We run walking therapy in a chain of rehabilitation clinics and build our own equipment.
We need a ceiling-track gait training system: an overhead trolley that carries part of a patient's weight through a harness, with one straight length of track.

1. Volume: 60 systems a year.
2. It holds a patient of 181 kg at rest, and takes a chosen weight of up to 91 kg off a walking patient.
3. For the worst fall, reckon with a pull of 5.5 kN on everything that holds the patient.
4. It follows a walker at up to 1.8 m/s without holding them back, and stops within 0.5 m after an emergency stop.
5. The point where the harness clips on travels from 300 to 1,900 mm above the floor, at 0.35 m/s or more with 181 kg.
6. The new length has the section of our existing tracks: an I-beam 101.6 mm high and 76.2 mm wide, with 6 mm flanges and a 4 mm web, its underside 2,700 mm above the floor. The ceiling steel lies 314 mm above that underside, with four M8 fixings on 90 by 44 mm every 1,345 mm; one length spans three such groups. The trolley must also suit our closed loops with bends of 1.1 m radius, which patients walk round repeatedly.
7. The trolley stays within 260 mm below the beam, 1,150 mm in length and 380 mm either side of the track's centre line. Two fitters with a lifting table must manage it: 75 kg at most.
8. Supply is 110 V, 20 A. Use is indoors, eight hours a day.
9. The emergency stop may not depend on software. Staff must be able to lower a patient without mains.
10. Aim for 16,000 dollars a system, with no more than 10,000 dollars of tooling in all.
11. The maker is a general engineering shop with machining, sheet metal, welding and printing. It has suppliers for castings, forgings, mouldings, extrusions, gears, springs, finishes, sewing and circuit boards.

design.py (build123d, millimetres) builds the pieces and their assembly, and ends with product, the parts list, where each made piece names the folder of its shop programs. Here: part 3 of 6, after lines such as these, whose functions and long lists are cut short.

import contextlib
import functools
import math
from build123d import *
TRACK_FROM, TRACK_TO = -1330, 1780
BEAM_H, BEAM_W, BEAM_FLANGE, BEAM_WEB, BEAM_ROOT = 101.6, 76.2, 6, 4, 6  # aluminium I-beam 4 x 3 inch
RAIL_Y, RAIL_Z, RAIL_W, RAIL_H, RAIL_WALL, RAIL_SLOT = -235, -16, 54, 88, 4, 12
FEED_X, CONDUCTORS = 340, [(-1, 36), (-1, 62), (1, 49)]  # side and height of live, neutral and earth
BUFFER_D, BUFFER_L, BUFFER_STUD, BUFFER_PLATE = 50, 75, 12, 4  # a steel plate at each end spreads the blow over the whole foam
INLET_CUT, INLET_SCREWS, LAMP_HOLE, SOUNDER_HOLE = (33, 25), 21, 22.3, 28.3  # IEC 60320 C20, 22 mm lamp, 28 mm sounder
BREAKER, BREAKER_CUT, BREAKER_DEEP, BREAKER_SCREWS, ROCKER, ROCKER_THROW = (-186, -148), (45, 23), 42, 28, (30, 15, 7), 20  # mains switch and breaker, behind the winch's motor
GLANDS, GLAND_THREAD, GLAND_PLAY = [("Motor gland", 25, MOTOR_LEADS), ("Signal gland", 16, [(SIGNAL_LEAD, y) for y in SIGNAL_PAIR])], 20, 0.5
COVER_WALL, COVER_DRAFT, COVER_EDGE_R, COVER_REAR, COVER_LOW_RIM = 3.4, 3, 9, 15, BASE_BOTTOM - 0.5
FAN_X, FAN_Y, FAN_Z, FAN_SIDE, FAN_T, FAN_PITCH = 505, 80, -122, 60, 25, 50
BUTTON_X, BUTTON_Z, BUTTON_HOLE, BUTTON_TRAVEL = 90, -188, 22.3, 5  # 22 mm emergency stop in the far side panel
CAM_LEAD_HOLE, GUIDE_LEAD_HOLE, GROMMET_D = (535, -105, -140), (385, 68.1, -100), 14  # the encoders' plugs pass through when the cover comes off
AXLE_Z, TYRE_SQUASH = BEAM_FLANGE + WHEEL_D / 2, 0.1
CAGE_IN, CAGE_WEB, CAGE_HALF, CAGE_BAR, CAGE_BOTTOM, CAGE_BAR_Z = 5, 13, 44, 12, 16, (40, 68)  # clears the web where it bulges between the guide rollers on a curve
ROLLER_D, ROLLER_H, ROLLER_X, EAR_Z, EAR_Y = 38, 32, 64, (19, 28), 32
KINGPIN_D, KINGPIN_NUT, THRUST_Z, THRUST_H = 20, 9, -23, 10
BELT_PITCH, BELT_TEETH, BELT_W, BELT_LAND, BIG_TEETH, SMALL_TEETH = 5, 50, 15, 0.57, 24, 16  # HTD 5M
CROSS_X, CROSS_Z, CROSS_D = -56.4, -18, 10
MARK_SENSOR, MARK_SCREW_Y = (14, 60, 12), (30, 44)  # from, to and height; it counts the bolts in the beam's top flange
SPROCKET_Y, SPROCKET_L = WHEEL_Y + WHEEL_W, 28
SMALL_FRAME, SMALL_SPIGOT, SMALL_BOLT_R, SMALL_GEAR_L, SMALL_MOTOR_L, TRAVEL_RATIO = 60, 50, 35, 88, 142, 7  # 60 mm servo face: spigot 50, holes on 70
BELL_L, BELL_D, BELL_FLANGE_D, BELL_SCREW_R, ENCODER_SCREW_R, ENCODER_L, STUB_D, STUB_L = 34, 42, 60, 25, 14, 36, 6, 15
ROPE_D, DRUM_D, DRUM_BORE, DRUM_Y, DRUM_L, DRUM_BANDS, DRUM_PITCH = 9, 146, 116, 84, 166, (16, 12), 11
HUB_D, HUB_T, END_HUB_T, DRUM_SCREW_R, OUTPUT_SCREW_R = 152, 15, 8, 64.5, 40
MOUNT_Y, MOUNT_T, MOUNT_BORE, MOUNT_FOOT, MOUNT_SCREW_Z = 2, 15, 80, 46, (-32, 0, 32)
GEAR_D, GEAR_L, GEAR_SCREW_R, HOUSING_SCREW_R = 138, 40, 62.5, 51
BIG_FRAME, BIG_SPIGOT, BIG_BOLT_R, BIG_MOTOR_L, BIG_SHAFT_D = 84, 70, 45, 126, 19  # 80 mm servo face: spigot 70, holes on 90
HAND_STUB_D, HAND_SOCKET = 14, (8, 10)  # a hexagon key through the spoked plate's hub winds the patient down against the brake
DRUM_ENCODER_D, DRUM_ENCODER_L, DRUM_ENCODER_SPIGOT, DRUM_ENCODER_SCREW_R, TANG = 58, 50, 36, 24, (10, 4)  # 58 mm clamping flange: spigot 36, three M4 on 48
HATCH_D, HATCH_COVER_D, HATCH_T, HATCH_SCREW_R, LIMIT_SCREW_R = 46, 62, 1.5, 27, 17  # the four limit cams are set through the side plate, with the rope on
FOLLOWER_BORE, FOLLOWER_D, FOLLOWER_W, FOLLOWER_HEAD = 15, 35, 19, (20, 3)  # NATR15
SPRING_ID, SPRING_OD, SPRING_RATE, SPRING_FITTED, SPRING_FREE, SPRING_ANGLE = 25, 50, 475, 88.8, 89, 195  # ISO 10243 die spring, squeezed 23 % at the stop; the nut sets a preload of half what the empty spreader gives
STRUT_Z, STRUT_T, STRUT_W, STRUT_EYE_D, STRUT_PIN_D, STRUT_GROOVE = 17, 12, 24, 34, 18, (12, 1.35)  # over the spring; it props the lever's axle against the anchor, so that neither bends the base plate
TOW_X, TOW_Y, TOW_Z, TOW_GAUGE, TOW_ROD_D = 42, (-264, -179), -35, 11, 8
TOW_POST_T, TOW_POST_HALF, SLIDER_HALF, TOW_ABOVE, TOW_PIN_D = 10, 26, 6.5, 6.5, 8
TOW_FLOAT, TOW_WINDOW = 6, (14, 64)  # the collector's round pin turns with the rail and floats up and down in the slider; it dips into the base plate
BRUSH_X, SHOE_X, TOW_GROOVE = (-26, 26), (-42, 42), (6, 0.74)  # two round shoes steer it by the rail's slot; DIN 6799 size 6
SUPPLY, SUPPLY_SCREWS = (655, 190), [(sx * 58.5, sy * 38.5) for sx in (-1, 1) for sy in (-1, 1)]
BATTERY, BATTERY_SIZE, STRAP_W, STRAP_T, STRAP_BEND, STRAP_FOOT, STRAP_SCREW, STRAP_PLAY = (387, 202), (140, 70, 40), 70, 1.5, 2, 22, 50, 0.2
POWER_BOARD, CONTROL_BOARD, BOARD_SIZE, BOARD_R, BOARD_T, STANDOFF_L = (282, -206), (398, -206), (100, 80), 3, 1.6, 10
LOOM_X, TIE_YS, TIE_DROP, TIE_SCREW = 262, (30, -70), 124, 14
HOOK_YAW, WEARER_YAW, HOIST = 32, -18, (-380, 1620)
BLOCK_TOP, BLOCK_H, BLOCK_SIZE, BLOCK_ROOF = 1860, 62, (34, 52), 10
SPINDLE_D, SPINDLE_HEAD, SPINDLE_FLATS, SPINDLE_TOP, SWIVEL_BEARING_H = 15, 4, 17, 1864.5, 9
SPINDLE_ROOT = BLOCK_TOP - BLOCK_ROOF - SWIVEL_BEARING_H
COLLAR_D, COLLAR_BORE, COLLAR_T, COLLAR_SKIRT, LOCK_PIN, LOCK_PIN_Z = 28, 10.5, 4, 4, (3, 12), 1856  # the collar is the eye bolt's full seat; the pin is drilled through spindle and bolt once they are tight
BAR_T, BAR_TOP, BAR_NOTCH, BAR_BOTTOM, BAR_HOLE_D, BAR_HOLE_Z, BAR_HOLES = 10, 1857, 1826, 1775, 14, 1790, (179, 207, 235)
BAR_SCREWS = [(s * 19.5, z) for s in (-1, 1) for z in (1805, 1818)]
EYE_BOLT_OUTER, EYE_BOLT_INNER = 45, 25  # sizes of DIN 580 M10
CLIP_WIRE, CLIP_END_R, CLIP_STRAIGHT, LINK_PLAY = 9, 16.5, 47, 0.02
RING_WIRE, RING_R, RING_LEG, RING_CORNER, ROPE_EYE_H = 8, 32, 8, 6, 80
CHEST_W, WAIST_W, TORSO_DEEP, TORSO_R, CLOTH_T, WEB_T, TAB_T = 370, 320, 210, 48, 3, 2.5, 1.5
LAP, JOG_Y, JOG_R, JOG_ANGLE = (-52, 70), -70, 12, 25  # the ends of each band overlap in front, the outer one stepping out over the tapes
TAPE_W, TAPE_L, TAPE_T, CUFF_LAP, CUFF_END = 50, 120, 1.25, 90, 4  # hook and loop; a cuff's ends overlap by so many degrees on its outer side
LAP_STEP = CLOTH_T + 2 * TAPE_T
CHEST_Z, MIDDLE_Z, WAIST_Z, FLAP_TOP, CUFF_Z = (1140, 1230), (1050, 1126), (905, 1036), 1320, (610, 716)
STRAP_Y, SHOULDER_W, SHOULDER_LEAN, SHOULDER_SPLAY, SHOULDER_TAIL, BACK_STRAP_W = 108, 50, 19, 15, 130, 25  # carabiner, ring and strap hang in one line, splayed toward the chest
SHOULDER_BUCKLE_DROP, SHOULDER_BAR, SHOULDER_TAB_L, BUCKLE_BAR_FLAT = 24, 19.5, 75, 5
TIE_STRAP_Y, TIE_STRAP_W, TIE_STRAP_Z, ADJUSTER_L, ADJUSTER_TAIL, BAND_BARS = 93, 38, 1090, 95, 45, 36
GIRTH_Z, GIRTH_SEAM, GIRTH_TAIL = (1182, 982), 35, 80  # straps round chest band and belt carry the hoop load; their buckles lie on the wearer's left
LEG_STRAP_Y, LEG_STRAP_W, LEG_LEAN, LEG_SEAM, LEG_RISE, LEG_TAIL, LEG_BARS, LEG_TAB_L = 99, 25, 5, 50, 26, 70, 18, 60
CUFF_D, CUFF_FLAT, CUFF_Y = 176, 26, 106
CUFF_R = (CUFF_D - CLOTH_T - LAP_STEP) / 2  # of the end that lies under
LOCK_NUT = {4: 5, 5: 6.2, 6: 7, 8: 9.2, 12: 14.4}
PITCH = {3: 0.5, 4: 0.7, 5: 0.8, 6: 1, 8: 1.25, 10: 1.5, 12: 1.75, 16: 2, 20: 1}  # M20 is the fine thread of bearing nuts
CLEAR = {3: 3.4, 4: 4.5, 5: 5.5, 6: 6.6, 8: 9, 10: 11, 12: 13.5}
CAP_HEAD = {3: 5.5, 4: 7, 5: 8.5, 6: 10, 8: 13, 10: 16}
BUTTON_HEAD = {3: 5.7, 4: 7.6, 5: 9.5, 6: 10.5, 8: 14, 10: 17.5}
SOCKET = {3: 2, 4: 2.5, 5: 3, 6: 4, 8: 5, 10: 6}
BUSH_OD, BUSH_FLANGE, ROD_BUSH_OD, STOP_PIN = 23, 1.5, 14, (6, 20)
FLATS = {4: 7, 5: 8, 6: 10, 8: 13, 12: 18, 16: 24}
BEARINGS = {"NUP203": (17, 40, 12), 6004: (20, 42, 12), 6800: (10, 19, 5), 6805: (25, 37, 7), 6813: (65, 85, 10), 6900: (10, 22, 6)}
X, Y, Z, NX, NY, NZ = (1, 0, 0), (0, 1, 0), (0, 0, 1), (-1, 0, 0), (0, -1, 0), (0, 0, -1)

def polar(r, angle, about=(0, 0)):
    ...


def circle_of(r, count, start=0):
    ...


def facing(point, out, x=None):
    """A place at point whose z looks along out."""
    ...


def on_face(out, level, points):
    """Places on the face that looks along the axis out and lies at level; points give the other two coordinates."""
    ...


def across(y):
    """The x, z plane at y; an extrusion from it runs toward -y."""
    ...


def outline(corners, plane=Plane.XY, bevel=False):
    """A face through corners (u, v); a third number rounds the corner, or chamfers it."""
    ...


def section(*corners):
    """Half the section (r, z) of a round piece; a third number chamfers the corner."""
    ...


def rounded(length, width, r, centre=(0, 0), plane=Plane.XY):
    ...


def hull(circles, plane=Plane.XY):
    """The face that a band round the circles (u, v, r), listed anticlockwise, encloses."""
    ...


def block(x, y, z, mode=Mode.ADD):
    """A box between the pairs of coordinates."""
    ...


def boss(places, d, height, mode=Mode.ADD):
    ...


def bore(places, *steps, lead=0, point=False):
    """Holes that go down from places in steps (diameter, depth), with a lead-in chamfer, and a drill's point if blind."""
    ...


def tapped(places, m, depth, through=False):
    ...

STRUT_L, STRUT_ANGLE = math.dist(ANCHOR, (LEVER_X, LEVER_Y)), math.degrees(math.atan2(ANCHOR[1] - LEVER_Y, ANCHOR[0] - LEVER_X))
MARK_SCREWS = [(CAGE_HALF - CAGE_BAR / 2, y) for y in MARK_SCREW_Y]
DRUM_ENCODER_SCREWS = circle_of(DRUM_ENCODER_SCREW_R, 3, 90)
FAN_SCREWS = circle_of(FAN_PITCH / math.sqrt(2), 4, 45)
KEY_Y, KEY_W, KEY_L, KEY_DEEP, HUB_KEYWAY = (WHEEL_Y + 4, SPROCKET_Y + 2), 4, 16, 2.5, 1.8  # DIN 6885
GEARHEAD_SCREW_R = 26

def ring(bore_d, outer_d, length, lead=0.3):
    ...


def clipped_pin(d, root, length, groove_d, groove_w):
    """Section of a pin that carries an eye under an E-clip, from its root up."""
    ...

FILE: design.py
def make_axle_strut():
    ends = [(0, 0), (STRUT_L, 0)]
    with BuildPart() as strut:
        extrude(hull([(*p, STRUT_W / 2) for p in ends]), STRUT_T)
        boss(on_face(Z, 0, ends), STRUT_EYE_D, STRUT_T)
        fillet([e for e in strut.edges().filter_by(Axis.Z) if abs(abs(e.center().Y) - STRUT_W / 2) < 0.01], 20)
        bore(on_face(NZ, 0, ends), (STRUT_PIN_D, STRUT_T), lead=0.8)
    return strut.part


# ---------------------------------------------------------------- spreader and harness


def lock_pin_hole():
    return facing((SPINDLE_D / 2, 0, LOCK_PIN_Z - SPINDLE_ROOT), X)


def make_swivel_spindle():
    """From the face that bears under its thrust bearing."""
    r, top = SPINDLE_D / 2 - 0.02, SPINDLE_TOP - SPINDLE_ROOT
    with BuildPart() as spindle:
        revolve(section((0, -SPINDLE_HEAD), (13, -SPINDLE_HEAD), (13, 0), (r, 0), (r, top, 0.3), (0, top)), Axis.Z)
        hexagon(SPINDLE_FLATS, -SPINDLE_HEAD - 7, -SPINDLE_HEAD)  # a socket holds it while the eye bolt is tightened
        tapped([facing((0, 0, top), Z)], 10, 15.5)
        bore([lock_pin_hole()], (LOCK_PIN[0], SPINDLE_D))
    return spindle.part


def make_swivel_collar():
    r, skirt = COLLAR_D / 2, SPINDLE_D / 2 + 0.01
    return turned((skirt, -COLLAR_SKIRT, 0.3), (r, -COLLAR_SKIRT, 0.5), (r, COLLAR_T, 0.5), (COLLAR_BORE / 2, COLLAR_T), (COLLAR_BORE / 2, 0), (skirt, 0))


def make_swivel_block():
    """Of steel, as the hook's weight: the empty spreader pulls the rope with 17 N."""
    with BuildPart() as swivel:
        extrude(rounded(*BLOCK_SIZE, 3), -BLOCK_H)
        bore([facing((0, 0, -BLOCK_H), NZ)], (28.2, BLOCK_H - BLOCK_ROOF), (SPINDLE_D + 0.1, BLOCK_H), lead=0.5)
        block((-BAR_T / 2 - 0.05, BAR_T / 2 + 0.05), (-40, 40), (-BLOCK_H, BAR_NOTCH - BLOCK_TOP), Mode.SUBTRACT)
        bore(on_face(X, BLOCK_SIZE[0] / 2, [(0, LOCK_PIN_Z - BLOCK_TOP)]), (LOCK_PIN[0] + 0.5, BLOCK_SIZE[0]))
        holes = [(y, z - BLOCK_TOP) for y, z in BAR_SCREWS]
        bore(on_face(X, BLOCK_SIZE[0] / 2, holes), (6.2, BLOCK_SIZE[0] / 2))
        tapped(on_face(NX, -BLOCK_SIZE[0] / 2, holes), 6, BLOCK_SIZE[0] / 2, through=True)
    return swivel.part


def make_spreader_bar():
    high, side, tip = BAR_TOP - BAR_BOTTOM, BLOCK_SIZE[1] / 2 + 1, BAR_HOLES[-1] + 15
    right = [(tip, 0, 14), (tip, 29, 14), (side, high, 2), (side, BAR_NOTCH - BAR_BOTTOM - 1, 2.5)]
    with BuildPart() as bar:
        extrude(outline(right + [(-u, v, r) for u, v, r in reversed(right)], Plane.XY.offset(-BAR_T / 2)), BAR_T)
        for s in (-1, 1):
            for pocket in ([(38, 8, 4), (156, 8, 3.2), (156, 15, 3.2), (38, 44, 4)], [(38, 51, 4), (156, 21, 4), (156, 43, 4), (38, 71, 4)]):
                for face in (-1, 1):
                    extrude(outline([(s * u, v, r) for u, v, r in pocket], Plane.XY.offset(face * BAR_T / 2)), -face * 2, mode=Mode.SUBTRACT)
        holes = [(s * u, BAR_HOLE_Z - BAR_BOTTOM) for u in BAR_HOLES for s in (-1, 1)]
        for face in (-1, 1):
            bore(on_face((0, 0, face), face * BAR_T / 2, holes), (BAR_HOLE_D, BAR_T), lead=1)
        bore(on_face(Z, BAR_T / 2, [(y, z - BAR_BOTTOM) for y, z in BAR_SCREWS]), (6.2, BAR_T))
    return bar.part


def run_length(step):
    return step[0] * math.radians(abs(step[1])) if isinstance(step, tuple) else step


def along(path, s):
    """Point and heading at s along a path of straights (length) and bends (radius, angle to the left), which starts along x."""
    point, heading = (0, 0), 0
    for step in path:
        run = max(0, min(s, run_length(step)))
        if isinstance(step, tuple):
            side = math.copysign(90, step[1])
            centre = polar(step[0], heading + side, point)
            heading += step[1] * run / run_length(step)
            point = polar(step[0], heading - side, centre)
        else:
            point = polar(run, heading, point)
        s -= run
    return point, heading


def edges_at(edges, s):
    a, b = next(((a, b) for a, b in zip(edges, edges[1:]) if s <= b[0]), edges[-2:])
    return [u + (v - u) * (s - a[0]) / (b[0] - a[0]) for u, v in zip(a[1:], b[1:])]


def webbing(path, edges, t):
    """Cloth of thickness t that follows path in the x, y plane; edges (s, low, high) give its width along z."""
    def cross(s):
        point, heading = along(path, s)
        low, high = edges_at(edges, s)
        return Wire.make_polygon([(*polar(side * t / 2, heading + 90, point), z) for side, z in ((-1, low), (1, low), (1, high), (-1, high))])

    knots = sorted({round(s, 4) for s in [sum(map(run_length, path[:k])) for k in range(len(path) + 1)] + [e[0] for e in edges]})
    with BuildPart() as cloth:
        for a, b in zip(knots, knots[1:]):
            turn = abs(along(path, b)[1] - along(path, a)[1])
            count = 1 if turn < 0.01 else 3 + int(turn / 15)
            add(Solid.make_loft([cross(a + (b - a) * k / count) for k in range(count + 1)], ruled=count == 1), clean=False)
    return cloth.part


def band_path(width):
    """Once round the trunk, from the end that lies under to the end that steps out over it."""
    half, side, bend, jog = width / 2 - TORSO_R, TORSO_DEEP - 2 * TORSO_R, (TORSO_R - CLOTH_T / 2, 90), math.radians(JOG_ANGLE)
    ramp = (LAP_STEP - 2 * JOG_R * (1 - math.cos(jog))) / math.sin(jog)
    flap = LAP[1] - JOG_Y - 2 * JOG_R * math.sin(jog) - ramp * math.cos(jog)
    return [half - LAP[0], bend, side, bend, 2 * half, bend, side, bend, half + JOG_Y, (JOG_R, -JOG_ANGLE), ramp, (JOG_R, JOG_ANGLE), flap]


def strip(path, low, high, t):
    return path, [(s, low, high) for s in (0, sum(map(run_length, path)))], t


def band_pattern(heights, width=WAIST_W):
    return strip(band_path(width), 0, heights[1] - heights[0], CLOTH_T)


def girth_pattern(width):
    """From its sewn loop on the buckle, forward over the band's lap, round the back over the tie straps, and through the buckle to a free tail."""
    side, flat, bend, fold = TORSO_DEEP / 2 - TORSO_R, width - 2 * TORSO_R, (TORSO_R + WEB_T / 2, -90), (1.5 * WEB_T, 180)
    front, back = side + LAP_STEP, side + WEB_T
    path = [GIRTH_SEAM, fold, front - BAND_BARS / 2, bend, flat, bend, front + back, bend, flat, bend, back - BAND_BARS / 2, fold, GIRTH_TAIL]
    return strip(path, -TIE_STRAP_W / 2, TIE_STRAP_W / 2, WEB_T)


def chest_pattern():
    """The chest band rises to a flap under each end of the shoulder straps."""
    path, plain, t = band_pattern(CHEST_Z, CHEST_W)
    length, band, flap = plain[-1][0], plain[-1][2], FLAP_TOP - CHEST_Z[0]
    rise = [(14, band), (STRAP_Y - SHOULDER_W / 2 - 6, flap - 25), (STRAP_Y - SHOULDER_W / 2, flap), (STRAP_Y + SHOULDER_W / 2, flap), (STRAP_Y + 60, flap - 45), (STRAP_Y + 100, band)]
    half_girth = sum(map(run_length, path[1:5]))
    flaps = [(k * half_girth - LAP[0] + s, h) for k in (0, 1) for s, h in rise + [(half_girth - s, h) for s, h in reversed(rise)]]
    return path, [(s, 0, h) for s, h in [(0, band), *flaps, (length, band)]], t


def cuff_pattern():
    """A turn and a quarter round the thigh, growing by the thickness of the lap."""
    end = 90 + CUFF_LAP / 2
    return strip([CUFF_END, (CUFF_R, end), CUFF_FLAT, (CUFF_R + LAP_STEP / 2, 180), CUFF_FLAT, (CUFF_R + LAP_STEP, end), CUFF_END], 0, CUFF_Z[1] - CUFF_Z[0], CLOTH_T)


def shoulder_pattern():
    """Straight woven webbing of 22 kN: up from its free tail on the chest, through the buckle, over the ring and down to its seam on the back."""
    lean, fold = math.radians(SHOULDER_LEAN), (RING_WIRE + WEB_T) / 2 + 0.05
    leg = ((TORSO_DEEP + TAB_T + WEB_T) / 2 - 40 * (1 - math.cos(lean)) - fold * math.cos(lean)) / math.sin(lean)
    path = [SHOULDER_TAIL, (40, SHOULDER_LEAN), leg, (fold, 180 - 2 * SHOULDER_LEAN), leg, (40, SHOULDER_LEAN), SHOULDER_TAIL]
    return strip(path, -SHOULDER_W / 2, SHOULDER_W / 2, WEB_T)


def shoulder_drop():
    """From the middle of the ring's bar to the ends of the strap, along the line that they hang in."""
    path = shoulder_pattern()[0]
    point, way = along(path, sum(map(run_length, path[:3])))
    return polar(path[3][0], way + 90, point)[0]


def hanging():
    """How far the carabiner's top, the ring's bow, the ring's bar and the shoulder buckle lie under the spreader's hole."""
    top = (BAR_HOLE_D - CLIP_WIRE) / 2 - 0.72
    bow = top + 2 * CLIP_END_R + CLIP_STRAIGHT - (CLIP_WIRE + RING_WIRE) / 2 - LINK_PLAY
    bar = bow + RING_R + RING_LEG
    return top, bow, bar, bar + shoulder_drop() - SHOULDER_TAIL + SHOULDER_BUCKLE_DROP


def leg_pattern():
    """Up from its seam on the cuff, over the buckle's bar and down as a free tail."""
    lean, fold = math.radians(LEG_LEAN), 1.5 * WEB_T
    out = (TORSO_DEEP - CLOTH_T - CUFF_D - WEB_T) / 2 - fold
    path = [LEG_SEAM, (60, LEG_LEAN), (out - 120 * (1 - math.cos(lean))) / math.sin(lean), (60, -LEG_LEAN), LEG_RISE, (fold, 180), LEG_TAIL]
    return strip(path, -LEG_STRAP_W / 2, LEG_STRAP_W / 2, WEB_T)


def adjuster_pattern():
    return strip([ADJUSTER_L, (1.5 * WEB_T, 180), ADJUSTER_TAIL], -TIE_STRAP_W / 2, TIE_STRAP_W / 2, WEB_T)


def shoulder_tab_pattern():
    """Folded round a buckle's bar, and sewn to both faces of the chest band."""
    return strip([SHOULDER_TAB_L, ((CLOTH_T + TAB_T) / 2, 180), SHOULDER_TAB_L], -SHOULDER_W / 2, SHOULDER_W / 2, TAB_T)


def leg_tab_pattern():
    """Sewn to both faces of the belt, and drawn in behind the buckle's bar so that it forms an eye."""
    eye = WEB_T + TAB_T / 2
    neck = math.degrees(math.acos(1 - (WEB_T - CLOTH_T / 2) / (2 * eye)))
    half = [LEG_TAB_L - BUCKLE_BAR_FLAT - 2 * eye * math.sin(math.radians(neck)), (eye, -neck), (eye, neck), BUCKLE_BAR_FLAT]
    return strip([*half, (eye, 180), *reversed(half)], -LEG_STRAP_W / 2, LEG_STRAP_W / 2, TAB_T)


def make_chest_band():
    return webbing(*chest_pattern())


def make_middle_band():
    return webbing(*band_pattern(MIDDLE_Z))


def make_waist_belt():
    return webbing(*band_pattern(WAIST_Z))


def make_chest_strap():
    return webbing(*girth_pattern(CHEST_W))


def make_waist_strap():
    return webbing(*girth_pattern(WAIST_W))


def make_thigh_cuff():
    return webbing(*cuff_pattern())


def make_shoulder_strap():
    return webbing(*shoulder_pattern())


def make_leg_strap():
    return webbing(*leg_pattern())


def make_adjuster_strap():
    return webbing(*adjuster_pattern())


def make_shoulder_tab():
    return webbing(*shoulder_tab_pattern())


def make_leg_tab():
    return webbing(*leg_tab_pattern())


def make_tie_strap():
    with BuildPart() as strap:
        extrude(rounded(TIE_STRAP_W, 2 * ADJUSTER_L + BAND_BARS, 3), WEB_T)
    return strap.part


def make_back_strap():
    """Keeps the shoulder straps together behind the neck."""
    reach = BAR_HOLES[-1] - hanging()[3] * math.sin(math.radians(SHOULDER_SPLAY)) + SHOULDER_W / 2 - 4
    with BuildPart() as strap:
        extrude(rounded(2 * round(reach), BACK_STRAP_W, 3), WEB_T)
    return strap.part


# ---------------------------------------------------------------- bought parts


def hexagon(flats, low, high, mode=Mode.ADD):
    extrude(outline(circle_of(flats / math.sqrt(3), 6), Plane.XY.offset(low)), high - low, mode=mode)


def turned(*corners):
    with BuildPart() as part:
        revolve(section(*corners), Axis.Z)
    return part.part


def make_screw(standard, m, length):
    r, shank = m / 2, [(0, -length), (m / 2, -length, 0.5)]
    with BuildPart() as screw:
        if standard == "ISO4762":
            revolve(section(*shank, (r, 0), (CAP_HEAD[m] / 2, 0), (CAP_HEAD[m] / 2, m, m / 12), (0, m)), Axis.Z)
            hexagon(0.8 * m, 0.45 * m, m, Mode.SUBTRACT)
        elif standard == "ISO7380":
            rim, top = BUTTON_HEAD[m] / 2, 0.55 * m
            revolve(section(*shank, (r, 0), (0, 0)), Axis.Z)
            revolve(outline([(0, 0), (rim, 0), (rim, 0.08 * m), (0.75 * rim, top, 0.55 * m), (0, top)], Plane.XZ), Axis.Z)
            hexagon(SOCKET[m], 0.15 * m, top, Mode.SUBTRACT)
        elif standard == "ISO10642":
            revolve(section(*shank, (r, -0.62 * m), (1.12 * m, 0), (0, 0)), Axis.Z)
            hexagon(SOCKET[m], -0.4 * m, 0, Mode.SUBTRACT)
        elif standard == "ISO4017":
            revolve(section(*shank, (r, 0), (0, 0)), Axis.Z)
            hexagon(FLATS[m], 0, 0.66 * m)
        else:
            revolve(section(*shank, (r, 0), (0, 0)), Axis.Z)
            hexagon(m / 2, -0.4 * length, 0, Mode.SUBTRACT)
    return screw.part


def make_nut(standard, m):
    high = {"ISO4035": m / 2, "ISO4032": 0.8 * m, "ISO7040": LOCK_NUT.get(m)}[standard]
    flats, steel = FLATS[m] / 2, high * (0.74 if standard == "ISO7040" else 1)
    with BuildPart() as nut:
        hexagon(2 * flats, 0, steel)
        revolve(section((0, 0), (1.16 * flats, 0, 0.16 * flats), (1.16 * flats, steel, 0.16 * flats), (0, steel)), Axis.Z, mode=Mode.INTERSECT)
        if high > steel:
            revolve(section((0, steel), (0.94 * flats, steel), (0.8 * flats, high), (0, high)), Axis.Z)
        bore([Pos(0, 0, high)], (m, high))
    return nut.part


def make_bearing_ring(number, outer):
    d, outside, width = BEARINGS[number]
    middle = d + 0.32 * (outside - d)
    return turned((middle / 2 + 0.25, 0), (outside / 2, 0, 0.3), (outside / 2, width, 0.3), (middle / 2 + 0.25, width)) if outer else ring(d, middle, width, 0)


def make_thin_ring(number, outer):
    """The inner ring is drawn with its ring of balls or rollers, which runs in the outer one's groove."""
    d, outside, width = BEARINGS[number]
    track, ball, gap = (d + outside) / 4, (outside - d) / 8, 0.05
    low, high = width / 2 - ball, width / 2 + ball
    if outer:
        return turned((track + gap, 0), (outside / 2, 0, 0.3), (outside / 2, width, 0.3), (track + gap, width), (track + gap, high + gap), (track + ball + gap, high + gap), (track + ball + gap, low - gap), (track + gap, low - gap))
    return turned((d / 2, 0, 0.3), (track - ball, 0), (track - ball, low), (track + ball, low), (track + ball, high), (track - ball, high), (track - ball, width), (d / 2, width, 0.3))


def make_thrust_washer(d, outside, high, housing):
    """The housing washer is drawn with its ring of balls."""
    washer, track = 0.35 * high, (d + outside) / 4
    if housing:
        return turned((d / 2 + 0.5, 0), (outside / 2, 0, 0.3), (outside / 2, washer), (track + 2, washer), (track + 2, high - washer), (track - 2, high - washer), (track - 2, washer), (d / 2 + 0.5, washer))
    return turned((d / 2, high - washer), (outside / 2 - 0.1, high - washer), (outside / 2 - 0.1, high, 0.3), (d / 2, high))


def make_flanged_bush(length):
    return turned((10, BUSH_FLANGE - length), (11.5, BUSH_FLANGE - length, 0.3), (11.5, 0), (15, 0), (15, BUSH_FLANGE), (10, BUSH_FLANGE, 0.5))


def make_dowel(d, length):
    return turned((0, 0), (d / 2, 0, d / 10), (d / 2, length, d / 10), (0, length))


def make_kingpin_nut():
    with BuildPart() as nut:  # KMK 4
        revolve(section((KINGPIN_D / 2, 0), (16, 0, 0.5), (16, KINGPIN_NUT, 1), (KINGPIN_D / 2, KINGPIN_NUT)), Axis.Z)
        with PolarLocations(16, 4):
            Box(4, 4, 2 * KINGPIN_NUT, mode=Mode.SUBTRACT)
    return nut.part


def make_spring():
    return ring(SPRING_ID, SPRING_OD, SPRING_FITTED, 0)


def make_circlip():
    with BuildPart() as clip:  # DIN 472 40 x 1.75
        boss([Location()], 42.5, 1.75)
        boss([Pos(0, -0.8)], 36.3, 1.75, Mode.SUBTRACT)
        boss([Pos(x, -17.4) for x in (-6, 6)], 5.4, 1.75)
        block((-3.5, 3.5), (-25, 0), (0, 2), Mode.SUBTRACT)
        boss([Pos(x, -17.4) for x in (-6, 6)], 2.5, 1.75, Mode.SUBTRACT)
    return clip.part


def make_e_clip(groove_d, outer_d, t):
    gap, mouth = 0.41 * groove_d, 0.57 * groove_d
    with BuildPart() as clip:  # DIN 6799
        add(ring(groove_d, outer_d, t, 0))
        extrude(outline([(0, -gap), (0.37 * groove_d, -gap), (0.56 * outer_d, -mouth), (0.56 * outer_d, mouth), (0.37 * groove_d, gap), (0, gap)]), t, mode=Mode.SUBTRACT)
    return clip.part


def key_on(d, start, length, width):
    """A DIN 6885 key in the +x side of a shaft along z."""
    extrude(rounded(width, length, width / 2, (0, start + length / 2), Plane.YZ.offset(d / 2 + 0.35 * width)), -0.95 * width)


def make_key(width):
    with BuildPart() as key:
        extrude(rounded(width, KEY_L, width / 2, (0, KEY_L / 2), Plane.YZ), width)
    return key.part


def pitch_radius(teeth):
    return teeth * BELT_PITCH / (2 * math.pi)


def make_sprocket(teeth, bore_d, hub_d, key, keyway, flanged):
    tip = pitch_radius(teeth) - BELT_LAND
    with BuildPart() as pulley:
        revolve(section((bore_d / 2, 0), (hub_d / 2, 0), (hub_d / 2, 8), (tip, 8), (tip, SPROCKET_L), (bore_d / 2, SPROCKET_L)), Axis.Z)
        with BuildSketch(Plane.XY.offset(8)):
            with PolarLocations(tip, teeth):
                SlotOverall(4.32, 3.2)
        extrude(amount=SPROCKET_L - 8, mode=Mode.SUBTRACT)
        for z in (8, SPROCKET_L - 1.5) if flanged else ():
            revolve(section((bore_d / 2, z), (tip + 2, z), (tip + 2, z + 1.5), (bore_d / 2, z + 1.5)), Axis.Z)
        block((0, bore_d / 2 + keyway), (-key / 2, key / 2), (0, SPROCKET_L), Mode.SUBTRACT)
    return pulley.part


def belt_path():
    """The pitch line, anticlockwise from where it meets the wheel's sprocket."""
    big, small, apart = pitch_radius(BIG_TEETH), pitch_radius(SMALL_TEETH), math.hypot(CROSS_X, AXLE_Z - CROSS_Z)
    slant = math.degrees(math.asin((big - small) / apart))
    run = apart * math.cos(math.radians(slant))
    return [(big, 180 + 2 * slant), run, (small, 180 - 2 * slant), run]


def make_belt():
    path = belt_path()
    pitch = sum(map(run_length, path)) / BELT_TEETH
    tooth = ((-1.5, 0), (-1.2, 1.1), (-0.5, 1.9), (0.5, 1.9), (1.2, 1.1), (1.5, 0))
    inside = [polar(BELT_LAND - 0.06 + depth, heading + 90, point) for k in range(BELT_TEETH) for u, depth in tooth for point, heading in [along(path, (k * pitch + u) % (pitch * BELT_TEETH))]]
    point, heading = along(path, run_length(path[0]) + path[1])
    with BuildPart() as belt:
        extrude(hull([(0, path[0][0], path[0][0] + 1.2), (*polar(path[2][0], heading + 90, point), path[2][0] + 1.2)]), BELT_W)
        extrude(outline(inside), BELT_W, mode=Mode.SUBTRACT)
    return belt.part


def make_roller_stud(shoulder, journal, m, thread):
    return turned((0, -thread), (m / 2, -thread, 0.6), (m / 2, 0), (8, 0), (8, shoulder), (6, shoulder), (6, shoulder + journal), (0, shoulder + journal))


def make_guide_roller():
    return turned((6.05, 2), (ROLLER_D / 2, 2, 1.5), (ROLLER_D / 2, ROLLER_H + 2, 1.5), (0, ROLLER_H + 2), (0, ROLLER_H - 1), (6.05, ROLLER_H - 1))


def make_follower_roller():
    return turned((13.55, 0.5), (FOLLOWER_D / 2, 0.5, 0.3), (FOLLOWER_D / 2, FOLLOWER_W - 0.5, 0.3), (13.55, FOLLOWER_W - 0.5))


def make_bumper(d, length, m, stud, edge=2):
    return turned((0, -stud), (m / 2, -stud, 0.5), (m / 2, 0), (d / 2, 0), (d / 2, length, edge), (0, length))


def make_buffer_layer(start, end):
    return turned((0, start), (BUFFER_D / 2, start), (BUFFER_D / 2, end), (0, end))


def square_frame(side, corner, low, high):
    extrude(outline([(u * side / 2, v * side / 2, corner) for u, v in ((-1, -1), (1, -1), (1, 1), (-1, 1))], Plane.XY.offset(low), bevel=True), high - low)


def motor_sockets(side, length):
    """Mouths of the power and the feedback socket, which look toward the flange."""
    return [(s * 13.5, side / 2 + 17, length - 62) for s in (-1, 1)]


def make_motor(side, length, spigot, bolt_r, m, shaft_d):
    """A servo motor behind its flange on z = 0, with two angled M23 sockets on its +y side."""
    corner = bolt_r - CAP_HEAD[m] / 2 - 1
    waist, tie_bolts = corner * math.sqrt(2), circle_of(corner - 3, 4, 45)
    with BuildPart() as motor:
        square_frame(side, 3, 0, 9)
        square_frame(side - 2, side - 2 - waist, 9, length - 34)
        square_frame(side, side - waist, length - 34, length - 4)
        revolve(section((0, length - 4), (0.42 * side, length - 4), (0.42 * side, length, 2), (0, length)), Axis.Z)
        boss([Pos(0, 0, -3)], spigot, 3)
        boss(on_face(Z, 9, circle_of(corner, 4, 45)), 12, length - 13, Mode.SUBTRACT)  # a channel along each corner, with a rib over the tie bolt and the bolt's head
        boss(on_face(Z, 26, tie_bolts), 7.5, length - 60)
        boss(on_face(Z, length - 34, tie_bolts), 6.5, 8)
        for x, y, z in motor_sockets(side, length):
            extrude(rounded(24, 24, 4, (x, length - 20), across(y + 12)), 30)
            extrude(rounded(26, 30, 2, (x, length - 20), across(side / 2 + 4)), 5)  # the socket's foot
            boss([Pos(x, y, z)], 23, 32)
            boss([Pos(x, y, z + 3)], 26, 8)  # coupling nut
        for s in (-1, 1):
            block((s * (side / 2 - 1.5), s * side), (-0.4, 0.4), (9, length - 34), Mode.SUBTRACT)  # the case's seam
        bore(on_face(Z, 9, circle_of(bolt_r, 4, 45)), (CLEAR[m], 9))
        bore([facing((0, 0, -3), NZ)], (shaft_d + 0.1, 15))
        boss([Pos(0, 0, 12)], 0.55 * side + 0.6, length - 50, Mode.SUBTRACT)
    return motor.part


def make_motor_rotor(side, length, shaft_d, shaft_l, key):
    with BuildPart() as rotor:
        revolve(section((0, -shaft_l), (shaft_d / 2, -shaft_l, 0.8), (shaft_d / 2, 12.1), (0.275 * side, 12.1), (0.275 * side, length - 38.1), (0, length - 38.1)), Axis.Z)
        key_on(shaft_d, 3 - shaft_l, shaft_l - 11, key)
    return rotor.part


def make_winch_motor():
    with BuildPart() as motor:
        add(make_motor(BIG_FRAME, BIG_MOTOR_L, BIG_SPIGOT, BIG_BOLT_R, 5, BIG_SHAFT_D))
        bore([Pos(0, 0, BIG_MOTOR_L)], (HAND_STUB_D + 0.4, 40))
    return motor.part


def make_winch_rotor():
    """Its second shaft end lies sunk in the motor's cap, and has a hexagon socket."""
    end = BIG_MOTOR_L - 1
    with BuildPart() as rotor:
        add(make_motor_rotor(BIG_FRAME, BIG_MOTOR_L, BIG_SHAFT_D, 40, 6))
        boss([Pos(0, 0, end - 40)], HAND_STUB_D, 40)
        hexagon(HAND_SOCKET[0], end - HAND_SOCKET[1], end, Mode.SUBTRACT)
    return rotor.part


def make_travel_gearhead():
    back = SMALL_GEAR_L
    with BuildPart() as case:  # from its output face on z = 0
        square_frame(SMALL_FRAME, 4, 0, 32)
        boss(on_face(Z, 6, circle_of(SMALL_BOLT_R + 3, 4, 45)), 16, 26, Mode.SUBTRACT)  # a channel in each corner, behind the output flange
        square_frame(SMALL_FRAME + 2, 4, 32, 55)
        square_frame(SMALL_FRAME + 1, 4, 55, 56)  # the seam between the gear's case and the motor's adapter
        square_frame(SMALL_FRAME + 2, 4, 56, back)
        boss([Pos(0, 0, -3)], 40, 3)
        boss([facing((0, -SMALL_FRAME / 2, back - 10), NY)], 10, 2)  # the plug over its clamp screw
        revolve(section((0, -3), (8.55, -3), (8.55, 12), (22, 12), (22, back - 36), (15.1, back - 36), (15.1, back - 4), (25, back - 4), (25, back), (0, back)), Axis.Z, mode=Mode.SUBTRACT)
        bore(on_face(NZ, 0, circle_of(GEARHEAD_SCREW_R, 4, 45)), (5, 12))
        bore(on_face(Z, back, circle_of(SMALL_BOLT_R, 4, 45)), (4, 10))
    return case.part


def make_travel_output():
    with BuildPart() as shaft:
        revolve(section((0, -22), (7, -22, 0.8), (7, -4), (8.5, -4), (8.5, 12.1), (21.9, 12.1), (21.9, 40), (0, 40)), Axis.Z)
        key_on(14, -19, 14, 5)
    return shaft.part


def make_travel_input():
    top = SMALL_GEAR_L - 4
    with BuildPart() as hub:
        revolve(section((0, 40.2), (21.9, 40.2), (21.9, SMALL_GEAR_L - 36.1), (15, SMALL_GEAR_L - 36.1), (15, top), (7, top, 0.5), (7, top - 28), (0, top - 28)), Axis.Z)
        block((0, 9.3), (-2.5, 2.5), (top - 28, top), Mode.SUBTRACT)
    return hub.part


def make_winch_gearhead():
    r = GEAR_D / 2
    with BuildPart() as case:  # from its mounting face on z = 0
        revolve(section((10.1, -5), (MOUNT_BORE / 2, -5, 0.5), (MOUNT_BORE / 2, 0), (r, 0, 1), (r, 17.5), (r - 1, 18), (r, 18.5), (r, GEAR_L, 1), (56.5, GEAR_L), (56.5, GEAR_L + 12, 1), (48.1, GEAR_L + 12), (48.1, 8), (10.1, 8)), Axis.Z)
        bore(on_face(Z, GEAR_L, circle_of(GEAR_SCREW_R, 8, 22.5)), (CLEAR[6], GEAR_L))
    return case.part


def make_winch_output():
    face = DRUM_Y - HUB_T - MOUNT_Y
    with BuildPart() as flange:
        revolve(section((0, 20.2), (48, 20.2), (48, GEAR_L + 12.2), (53, GEAR_L + 12.2), (53, face, 1), (25, face, 0.5), (25, face - 5), (0, face - 5)), Axis.Z)
        bore(on_face(Z, face, circle_of(OUTPUT_SCREW_R, 6)), (8, 18))
    return flange.part


def make_winch_input():
    with BuildPart() as shaft:
        revolve(section((0, -63), (BIG_SHAFT_D / 2, -63, 0.8), (BIG_SHAFT_D / 2, -39), (10, -39), (10, 8.1), (30, 8.1), (30, 20), (0, 20)), Axis.Z)
        key_on(BIG_SHAFT_D, -61, 20, 6)
    return shaft.part


def make_encoder():
    with BuildPart() as case:  # 38 mm servo face on z = 0
        revolve(section((3.05, -4), (10, -4, 0.3), (10, 0), (19, 0, 0.5), (19, 9), (18.5, 9.5), (19, 10), (19, ENCODER_L, 2), (0, ENCODER_L), (0, 12), (3.05, 12)), Axis.Z)
        boss([facing((18, 0, ENCODER_L - 10), X)], 9, 7)
        bore(on_face(NZ, 0, circle_of(ENCODER_SCREW_R, 3)), (3, 8))
    return case.part


def make_encoder_shaft():
    return turned((0, -16), (3, -16, 0.4), (3, 11.9), (0, 11.9))


def make_beam_coupling():
    with BuildPart() as coupling:
        add(ring(STUB_D, 16, 20, 0.4))
        for k in range(4):
            block((-9, 9), ((-1) ** k * 9, (-1) ** k * -4), (6.5 + 2 * k, 7.2 + 2 * k), Mode.SUBTRACT)
    return coupling.part

def make_hollow_encoder(d, hub_d, screw_r):
    with BuildPart() as case:
        revolve(section((hub_d / 2 + 0.1, 0), (d / 2, 0), (d / 2, 18, 1), (hub_d / 2 + 0.1, 18)), Axis.Z)
        extrude(hull([(-screw_r, 0, 4), (screw_r, 0, 4)]), 2)
        bore([Pos(0, 0, 18)], (hub_d + 0.2, 18))
        bore(on_face(Z, 2, circle_of(screw_r, 2)), (CLEAR[3], 2))
    return case.part


def make_drum_encoder():
    r = DRUM_ENCODER_D / 2
    with BuildPart() as case:  # behind its flange on z = 0
        revolve(section((0, -DRUM_ENCODER_L), (r, -DRUM_ENCODER_L, 2), (r, 0, 0.5), (DRUM_ENCODER_SPIGOT / 2, 0), (DRUM_ENCODER_SPIGOT / 2, 6, 0.5), (0, 6)), Axis.Z)
        bore([Pos(0, 0, 6)], (TANG[0] + 0.1, 18))
        bore(on_face(Z, 0, DRUM_ENCODER_SCREWS), (4, 8))
        for point in [polar(LIMIT_SCREW_R, angle) for angle in range(105, 256, 50)]:  # the setting screws of the four cams
            boss([Pos(*point, -DRUM_ENCODER_L - 2)], 6, 2)
            block((point[0] - 3, point[0] + 3), (point[1] - 0.5, point[1] + 0.5), (-DRUM_ENCODER_L - 2, -DRUM_ENCODER_L - 1), Mode.SUBTRACT)
    return case.part


def make_drum_encoder_shaft():
    r = TANG[0] / 2
    with BuildPart() as shaft:
        revolve(section((0, -11.9), (r, -11.9), (r, 18, 1), (0, 18)), Axis.Z)
        for s in (-1, 1):
            block((s * TANG[1] / 2, s * r), (-r, r), (8, 18), Mode.SUBTRACT)
    return shaft.part


def make_mark_sensor():
    start, end, high = MARK_SENSOR
    with BuildPart() as sensor:
        extrude(rounded(CAGE_BAR, end - start, 1.5, (MARK_SCREWS[0][0], (start + end) / 2)), high)
        bore(on_face(Z, high, MARK_SCREWS), (CAP_HEAD[3] + 0.5, 3.5), (CLEAR[3], high))
    return sensor.part


def make_encoder_hub(bore_d, hub_d):
    return turned((bore_d / 2, 1, 0.3), (hub_d / 2, 1), (hub_d / 2, 17), (bore_d / 2, 17))


def rail_section(grow, slot):
    """The rail's channel, open below, as a wall between two distances from its outside."""
    def side(off):
        w, r = RAIL_W / 2 + off, 7 + off
        return [(slot / 2, -off), (w, -off, r), (w, RAIL_H + off, r), (-w, RAIL_H + off, r), (-w, -off, r), (-slot / 2, -off)]
    return side(grow[1]) + side(grow[0])[::-1]


def make_rail():
    with BuildPart() as rail:
        extrude(outline(rail_section((-RAIL_WALL, 0), RAIL_SLOT), Plane.YZ.offset(TRACK_FROM)), TRACK_TO - TRACK_FROM)
    return rail.part


def make_conductor():
    with BuildPart() as strip:
        block((TRACK_FROM, TRACK_TO), (-1, 0), (-5, 5))
    return strip.part


def make_rail_clamp():
    with BuildPart() as clamp:
        extrude(outline(rail_section((0, 2.5), 36), Plane.YZ.offset(-15)), 30)
        revolve(section((0, RAIL_H + 2), (9, RAIL_H + 2), (9, RAIL_H + 6), (4, RAIL_H + 6), (4, BEAM_H - RAIL_Z + 19, 0.6), (0, BEAM_H - RAIL_Z + 19)), Axis.Z)
    return clamp.part


def make_rail_feed():
    with BuildPart() as feed:
        extrude(outline(rail_section((0, 2.5), 36), Plane.YZ.offset(-40)), 80)
        extrude(rounded(70, 44, 6, plane=Plane.XY.offset(RAIL_H + 2)), 22)
        boss([Pos(0, 0, RAIL_H + 24)], 22, 18)
    return feed.part


def make_rail_cap():
    with BuildPart() as cap:
        extrude(outline(rail_section((-0.02, 2), 36), Plane.YZ), -20)
        extrude(rounded(RAIL_W + 4, RAIL_H + 4, 9, (0, RAIL_H / 2), Plane.YZ), 3)
    return cap.part


def make_collector():
    inside = RAIL_W / 2 - RAIL_WALL
    with BuildPart() as collector:  # in the rail's coordinates
        extrude(rounded(2 * inside - 8, RAIL_H - 18, 3, (0, RAIL_H / 2), Plane.YZ.offset(-75)), 150)
        block((-60, 60), (-5, 5), (-4, 10))
        boss([Pos(x, 0, -4) for x in SHOE_X], RAIL_SLOT - 0.2, 14)
        revolve(section((0, 0), *clipped_pin(TOW_PIN_D, 0, TOW_ABOVE + TOW_FLOAT + RAIL_Z - TOW_Z, *TOW_GROOVE)).mirror(Plane.XY), Axis.Z)
        for x in (-55, 55):
            for s in (-1, 1):
                boss([facing((x, s * 9, RAIL_WALL + 11), (0, s, 0))], 22, 10.5)
            boss([facing((x, -5, RAIL_H - RAIL_WALL - 11.2), Y)], 22, 10)  # a third wheel keeps the brushes level with the conductors
        for s, z in CONDUCTORS:
            for x in BRUSH_X:
                block((x - 15, x + 15), (0, s * (inside - 1)), (z - 4, z + 4))  # carbon brushes
    return collector.part


def make_unit(length, width, high, screws, terminals=0):
    """A boxed electrical unit on its foot plate, with a row of terminals on top."""
    reach = [max(abs(p[k]) for p in screws) + 7 for k in (0, 1)]
    with BuildPart() as unit:
        extrude(rounded(max(length, 2 * reach[0]), max(width, 2 * reach[1]), 3), 3)
        extrude(rounded(length, width, 2), high)
        bore(on_face(Z, 3, screws), (CLEAR[4], 3))
        for point in unit_terminals(length, width, high, terminals):
            block((point[0] - 4, point[0] + 4), (point[1] - 5, point[1] + 5), (high, point[2]))
    return unit.part


def unit_terminals(length, width, high, count):
    return [((k - (count - 1) / 2) * (length - 6) / count, 0, high + 8) for k in range(count)]


def make_supply():
    with BuildPart() as supply:  # 159 x 97 x 30
        block((-79.5, 79.5), (-48.5, 48.5), (0, 30))
        block((-79.5, -63), (-48.5, 48.5), (16, 30), Mode.SUBTRACT)
        block((-77, -65), (-34, 34), (16, 26))
        bore(on_face(NZ, 0, SUPPLY_SCREWS), (3, 5))
    return supply.part


def make_battery():
    with BuildPart() as pack:
        extrude(rounded(*BATTERY_SIZE[1:], 3, (0, BATTERY_SIZE[2] / 2), Plane.YZ.offset(-BATTERY_SIZE[0] / 2)), BATTERY_SIZE[0])
    return pack.part


def make_standoff():
    with BuildPart() as standoff:
        hexagon(5.5, 0, STANDOFF_L)
        boss([Pos(0, 0, -6)], 3, 6)
        bore([Pos(0, 0, STANDOFF_L)], (3, 7))
    return standoff.part


def make_fan():
    with BuildPart() as frame:
        for z in (0, FAN_T - 4):
            extrude(rounded(FAN_SIDE, FAN_SIDE, 4.2, plane=Plane.XY.offset(z)), 4)
        boss([Location()], FAN_SIDE - 0.4, FAN_T)
        boss([Location()], 57, FAN_T, Mode.SUBTRACT)
        boss([Location()], 31, 3)
        for angle in (30, 150, 270):
            extrude(hull([(0, 0, 1.9), (*polar(27.5, angle), 1.9)]), 3)
        bore(on_face(Z, FAN_T, FAN_SCREWS), (4.3, FAN_T))
    return frame.part


def make_fan_rotor():
    with BuildPart() as rotor:
        revolve(section((0, 3.1), (15.5, 3.1), (15.5, FAN_T - 0.5, 1.2), (0, FAN_T - 0.5)), Axis.Z)
        with PolarLocations(20, 7):
            with Locations(Location((0, 0, 14), (-40, 0, 0))):
                Box(13, 1.2, 20)
    return rotor.part


def make_inlet():
    with BuildPart() as inlet:  # IEC 60320 C20
        extrude(outline([(-26, -5, 4), (-17, -15, 3), (17, -15, 3), (26, -5, 4), (26, 5, 4), (17, 15, 3), (-17, 15, 3), (-26, 5, 4)]), 3)
        extrude(rounded(INLET_CUT[0] - 0.4, INLET_CUT[1] - 0.4, 3), -26)
        extrude(rounded(29, 21, 3, plane=Plane.XY.offset(3)), -20, mode=Mode.SUBTRACT)
        bore(on_face(Z, 3, circle_of(INLET_SCREWS, 2)), (CLEAR[3], 3))
    return inlet.part


def make_breaker():
    with BuildPart() as case:
        extrude(rounded(2 * BREAKER_SCREWS + 10, BREAKER_CUT[1] + 7, 4), 3)
        extrude(rounded(BREAKER_CUT[0] - 0.4, BREAKER_CUT[1] - 0.4, 3), -BREAKER_DEEP)
        extrude(rounded(ROCKER[0] + 3, ROCKER[1] + 0.6, 0.5), 3, mode=Mode.SUBTRACT)
        bore(on_face(Z, 3, circle_of(BREAKER_SCREWS, 2)), (CLEAR[3], 3))
    return case.part


def make_breaker_rocker():
    """Switched on; it tips about the origin until its other half lies down."""
    half, width, high = ROCKER[0] / 2, *ROCKER[1:]
    raised = polar(half, 180 - ROCKER_THROW)
    with BuildPart() as rocker:
        extrude(outline([(0, 0), (half, 0), (half, high, 1), (*polar(high, 90 - ROCKER_THROW / 2), 20), (*polar(high, 90 - ROCKER_THROW, raised), 1), raised], across(width / 2)), width)
    return rocker.part


def make_plug():
    with BuildPart() as plug:  # IEC 60320 C19, its lead to the side
        extrude(rounded(29.04, 21.04, 3, plane=Plane.XY.offset(-17)), 22)
        extrude(rounded(34, 26, 5, plane=Plane.XY.offset(5)), 28)
        boss([facing((-15, 0, 23), NX)], 16, 22)
    return plug.part


def make_lamp():
    return turned((0, -40), (10, -40), (10, -22), (11, -22), (11, 0), (14.5, 0), (14.5, 4), (12, 4), (12, 12, 3), (0, 12))


def make_sounder():
    with BuildPart() as sounder:
        revolve(section((0, -30), (14, -30, 0.5), (14, 0), (17, 0), (17, 6, 1), (0, 6)), Axis.Z)
        with BuildSketch(Plane.XY.offset(6)):
            with PolarLocations(0, 6):
                add(outline([(4, 0), (*polar(11, -27, (3, 0)), 1), (*polar(11, 27, (3, 0)), 1)]))
        extrude(amount=-3, mode=Mode.SUBTRACT)
    return sounder.part


def make_stop_button():
    return turned((0, -13), (11, -13), (11, 0), (14.75, 0), (14.75, 11, 1), (9.15, 11), (9.15, 10 - BUTTON_TRAVEL), (0, 10 - BUTTON_TRAVEL))


def make_stop_button_head():
    with BuildPart() as head:
        revolve(outline([(0, 10), (9, 10), (9, 20), (20, 20, 1.5), (20, 39, 9.5), (0, 39)], Plane.XZ), Axis.Z)
    return head.part


def make_stop_button_contacts():
    with BuildPart() as contacts:
        extrude(rounded(29.5, 29.5, 2, plane=Plane.XY.offset(-13)), -6)
        for s in (-1, 1):
            block((s * 0.15, s * 9.85), (-19, 19), (-47, -19))
    return contacts.part


def make_gland(m, leads):
    with BuildPart() as gland:
        revolve(section((0, -GLAND_THREAD), (m / 2, -GLAND_THREAD, 0.8), (m / 2, 0), (m / 2 + 1.4, 0), (m / 2 + 1.4, 20, 3), (0, 20)), Axis.Z)
        hexagon(m + 4, 0, 6)
        for d, y in leads:
            bore([Pos(0, y, 20)], (d + 0.1, 20 + GLAND_THREAD))
    return gland.part


def make_grommet():
    r, lip, half = GROMMET_D / 2, GROMMET_D / 2 + 2.5, COVER_WALL / 2
    return turned((2.5, -half - 3), (r - 1, -half - 3), (r + 1, -half), (r, -half), (r, half), (lip, half), (lip, half + 2, 1), (2.5, half + 2))


def make_cable_tie():
    with BuildPart() as tie:
        extrude(rounded(11, TIE_DROP, 5.4, (0, TIE_DROP / 2), across(2.4)), 4.8)
        extrude(rounded(8.4, TIE_DROP - 2.6, 4.1, (0, TIE_DROP / 2), across(2.4)), 4.8, mode=Mode.SUBTRACT)
        extrude(hull([(0, 0, 4), (TIE_SCREW, 0, 5)]), 3)
        bore([Pos(TIE_SCREW, 0, 3)], (CLEAR[4], 3))
    return tie.part


def make_antenna():
    with BuildPart() as antenna:
        revolve(section((0, -11), (3, -11, 0.4), (3, 0), (5.5, 0), (5.5, 40, 2), (0, 40)), Axis.Z)
        revolve(outline([(0, 34), (0, 38.8), (-90, 37.8, 3), (-90, 34)], Plane.XZ), Axis((0, 0, 34), X))
    return antenna.part


def make_earth_tag():
    with BuildPart() as tag:
        extrude(hull([(0, 0, 5), (10, 0, 2.5)]), 1)
        boss([facing((9, 0, 2.5), X)], 5, 10)
        bore([Pos(0, 0, 1)], (5.3, 1))
    return tag.part


def wire_loop(face, d):
    """Round wire along the rim of a face."""
    rim = face.outer_wire()
    return Solid.sweep(Face(Wire.make_circle(d / 2, Plane(origin=rim @ 0, z_dir=rim % 0))), rim)


def make_eye_bolt():
    wire = (EYE_BOLT_OUTER - EYE_BOLT_INNER) / 2
    with BuildPart() as bolt:
        revolve(section((0, -17), (5, -17, 0.9), (5, 0), (12.5, 0), (12.5, 3.6), (2.8, 8), (0, 8)), Axis.Z)
        with Locations(Location((0, 0, EYE_BOLT_OUTER / 2), (90, 0, 0))):
            Torus((EYE_BOLT_OUTER - wire) / 2, wire / 2)
        way = polar(1, WEARER_YAW - HOOK_YAW)
        bore([facing((6 * way[0], 6 * way[1], LOCK_PIN_Z - SPINDLE_TOP - COLLAR_T), (*way, 0), Z)], (LOCK_PIN[0], 12))
    return bolt.part


def make_carabiner():
    """Hangs from the middle of its upper wire."""
    with BuildPart() as clip:
        add(wire_loop(hull([(0, -CLIP_END_R, CLIP_END_R), (0, -CLIP_END_R - CLIP_STRAIGHT, CLIP_END_R)], Plane.XZ), CLIP_WIRE))
        boss([Pos(CLIP_END_R, 0, -CLIP_END_R - CLIP_STRAIGHT + 6)], 14, 28)  # the gate's locking sleeve
    return clip.part


def make_d_ring():
    """Hangs from the middle of its bow."""
    corner, low = RING_R - RING_CORNER + 0.01, RING_CORNER - RING_R - RING_LEG
    with BuildPart() as part:
        add(wire_loop(hull([(0, -RING_R, RING_R), (-corner, low, RING_CORNER), (corner, low, RING_CORNER)], Plane.YZ), RING_WIRE))
    return part.part


def make_rope_eye():
    """Thimble and swage sleeve; the origin lies where a hook bears."""
    with BuildPart() as eye:
        add(wire_loop(hull([(0, 10, 15), (0, ROPE_EYE_H - 32, 6)], Plane.XZ), 10))
        revolve(section((0, ROPE_EYE_H - 30), (9, ROPE_EYE_H - 30, 1), (9, ROPE_EYE_H, 2), (0, ROPE_EYE_H)), Axis.Z)
    return eye.part


def make_tape(layer):
    """The hook side (0) or the loop side (1), from the face of the end that lies under."""
    with BuildPart() as tape:
        block((layer * TAPE_T, (layer + 1) * TAPE_T), (-TAPE_L / 2, TAPE_L / 2), (-TAPE_W / 2, TAPE_W / 2))
    return tape.part


def make_cuff_tape(layer):
    r = CUFF_R + CLOTH_T / 2 + layer * TAPE_T
    with BuildPart() as tape:
        revolve(section((r, -TAPE_W / 2), (r + TAPE_T, -TAPE_W / 2), (r + TAPE_T, TAPE_W / 2), (r, TAPE_W / 2)), Axis.Z, math.degrees(TAPE_L / CUFF_R))
    return tape.part


def buckle_bar(strap, thickness, start, end, z=0):
    """A bar across a buckle, rounded about start and end."""
    extrude(hull([(y, z, thickness / 2) for y in (start, end)], Plane.YZ), strap / 2 + 1, both=True)


def make_buckle(strap, bars):
    """About the bar that the free strap is folded over and that the lever jams it on; the sewn loop lies round the other bar."""
    half, face = strap / 2 + 0.5, 2 * WEB_T
    with BuildPart() as buckle:
        for s in (-1, 1):
            extrude(outline([(-14, -face, 3), (bars + 10, -face, 3), (bars + 10, face + 3, 3), (-14, face + 3, 1)], Plane.YZ.offset(s * half)), s * 3)
        buckle_bar(strap, 2 * WEB_T, -3, 0)
        buckle_bar(strap, 2 * WEB_T, bars, bars + BUCKLE_BAR_FLAT)
        block((-half, half), (-12, 4), (face, face + 3))
    return buckle.part


def make_cam_buckle():
    """About the strap that runs through it along y; its tab lies round the bar behind the strap."""
    half = SHOULDER_W / 2
    with BuildPart() as buckle:
        extrude(outline([(-half - 4, -14), (half + 4, -14), (half + 4, 22, 4), (-half - 4, 22, 4)], Plane.XY.offset(-4)), 9)
        for s in (-1, 1):
            extrude(outline([(-30, -7, 3), (-8, -7, 2), (-8, 5), (-30, 5, 3)], Plane.YZ.offset(s * (half + 0.5))), s * 3.5)
        buckle_bar(SHOULDER_W, CLOTH_T, -SHOULDER_BAR - 7, -SHOULDER_BAR, -(WEB_T + CLOTH_T) / 2 - TAB_T)
        block((-half - 0.1, half + 0.1), (-30, 30), (-WEB_T / 2, WEB_T / 2), Mode.SUBTRACT)
        extrude(rounded(SHOULDER_W - 8, 11, 2, (0, 11)), 6, mode=Mode.SUBTRACT)
    return buckle.part


def make_release_tab():
    with BuildPart() as tab:
        extrude(rounded(36, 40, 4, (0, -22), Plane.XY.offset(5)), 3)
    return tab.part


# ---------------------------------------------------------------- list of pieces

ALU, HARD_ALU, EXTRUDED, SHEET_ALU = "aluminium 6061-T6", "aluminium 7075-T6", "aluminium 6063-T6", "aluminium 5052-H32"
MILD, SHAFT_STEEL, ALLOY, STAINLESS, ACETAL = "mild steel S235", "steel C45", "alloy steel 42CrMo4", "stainless steel 303", "acetal (POM)"
CLEAR_ALU, DARK_ALU, BLACKENED, TRACK_PAINT = "#c9ccd1 anodised aluminium", "#4a484c anodised aluminium", "blackened steel", "#c3c5cf paint"
MADE = [
    (EXTRUDED, TRACK_PAINT, ["Beam"]),
    (MILD, TRACK_PAINT, ["Hanger post", "Hanger plate"]),
    ("structural steel S355", TRACK_PAINT, ["Rail arm"]),
    (EXTRUDED, DARK_ALU, ["Heat sink"]),
    ("PC-ABS V0", "#767889 plastic", ["Cover"]),
    (SHEET_ALU, "aluminium", ["Cover lip", "Battery strap", "Fan plate", "Hatch cover"]),
    (ALU, DARK_ALU, ["Base plate", "Rear wall", "Spoked side plate", "Drum side plate", "Tow post", "Motor cheek", "Drive cheek", "Encoder cheek", "Free cheek", "Wheel cage", "Carrier yoke",
                     "Gearhead adapter", "Winch mount", "Coupling housing", "Motor plate", "Drum", "Drive hub", "End hub", "Guide bracket", "Guide arm", "Guide block", "Axle strut"]),
    (ALU, CLEAR_ALU, ["End stop", "Encoder bell", "Sheave", "Cage head", "Spring seat"]),
    (MILD, "zinc steel", ["Swivel block"]),
    (ALU, "aluminium", ["Wheel hub"]),
    (ALU, "#e39a1c anodised aluminium", ["Cam"]),
    (HARD_ALU, "#3d4352 anodised aluminium", ["Cam arm", "Cam post", "Spring crank", "Lever block", "Cage yoke"]),
    (HARD_ALU, "#d8d8dc anodised aluminium", ["Spreader bar"]),
    (SHAFT_STEEL, BLACKENED, ["Drive shaft", "Second shaft", "Free shaft", "Cross shaft", "Pinch axle", "Winch coupling", "Drum stub", "Follower lever", "Pull eye"]),
    (ALLOY, BLACKENED, ["Kingpin", "Sheave pin", "Guide axle", "Cam axle", "Follower stud", "Pull rod", "Tie rod", "Crank pin", "Anchor post", "Swivel spindle", "Swivel collar"]),
    ("case-hardening steel 16MnCr5", BLACKENED, ["Lever axle"]),
    (STAINLESS, "stainless steel", ["Tow rod", "Shaft spacer", "Sheave spacer", "Cam spacer", "Roller pin", "Belt eccentric", "Drum roller axle"]),
    ("stainless steel 304", "stainless steel", ["Encoder driver"]),
    ("wear steel 450 HB", "nickel-plated steel", ["Cam track"]),
    ("spring steel", BLACKENED, ["Pinch spring"]),
    (ACETAL, "#e6e2d2 plastic", ["Tow slider", "Pinch roller", "Rope roller", "Cross roller", "Drum roller", "Anchor sleeve"]),
    ("TPU", "#2b2b2b plastic", ["Tyre", "Stop ring"]),
    ("FR4", "green plastic", ["Power board", "Control board"]),
    ("fabric", "#17171a fabric", ["Chest band", "Waist belt", "Thigh cuff", "Shoulder strap", "Leg strap", "Tie strap", "Adjuster strap", "Shoulder tab", "Leg tab", "Chest strap", "Waist strap", "Back strap"]),
    ("fabric", "#4b4e55 fabric", ["Middle band"]),
]
SCREW_NAMES = {"ISO4762": "Cap screw", "ISO7380": "Button screw", "ISO10642": "Countersunk screw", "ISO4017": "Bolt", "ISO4026": "Set screw", "ISO4032": "Nut", "ISO4035": "Thin nut", "ISO7040": "Locknut"}
PIECES, BUILDERS = {}, {}


def thread(male, d, start, end, pitch=None):
    return {"male": male, "d": d, "pitch": pitch or PITCH[d], "from": list(start), "to": list(end)}


def holes(m, points, z0, z1):
    return [thread(False, m, (*p, z0), (*p, z1)) for p in points]


def buy(name, sold_as, builder, *sizes, **words):
    PIECES[name], BUILDERS[name] = {"bought": sold_as, **words}, functools.partial(builder, *sizes)
    return name


def buy_unit(sold_as, *parts):
    """A unit that is sold as one; each part is (name, material, finish, grams, threads, builder, sizes...)."""
    return tuple(buy(name, sold_as, *build, material=material, finish=finish, grams=grams, **({"threads": threads} if threads else {})) for name, material, finish, grams, threads, *build in parts)


def screw(standard, m, length):
    return buy(f"{SCREW_NAMES[standard]} M{m}x{length}", f"{standard} M{m}x{length}", make_screw, standard, m, length)


def nut(standard, m):
    return buy(f"{SCREW_NAMES[standard]} M{m}", f"{standard} M{m}", make_nut, standard, m)


def dowel(size):
    return buy("Dowel {}x{}".format(*size), "ISO2338 {}x{}".format(*size), make_dowel, *size)


def bearing(number):
    rings = {f"Bearing {number} {side} ring": side == "outer" for side in ("outer", "inner")}
    return tuple(name if name in PIECES else buy(name, f"BEARING {number}", make_bearing_ring, number, outer) for name, outer in rings.items())


cap, button, flush, grub = [functools.partial(screw, standard) for standard in ("ISO4762", "ISO7380", "ISO10642", "ISO4026")]
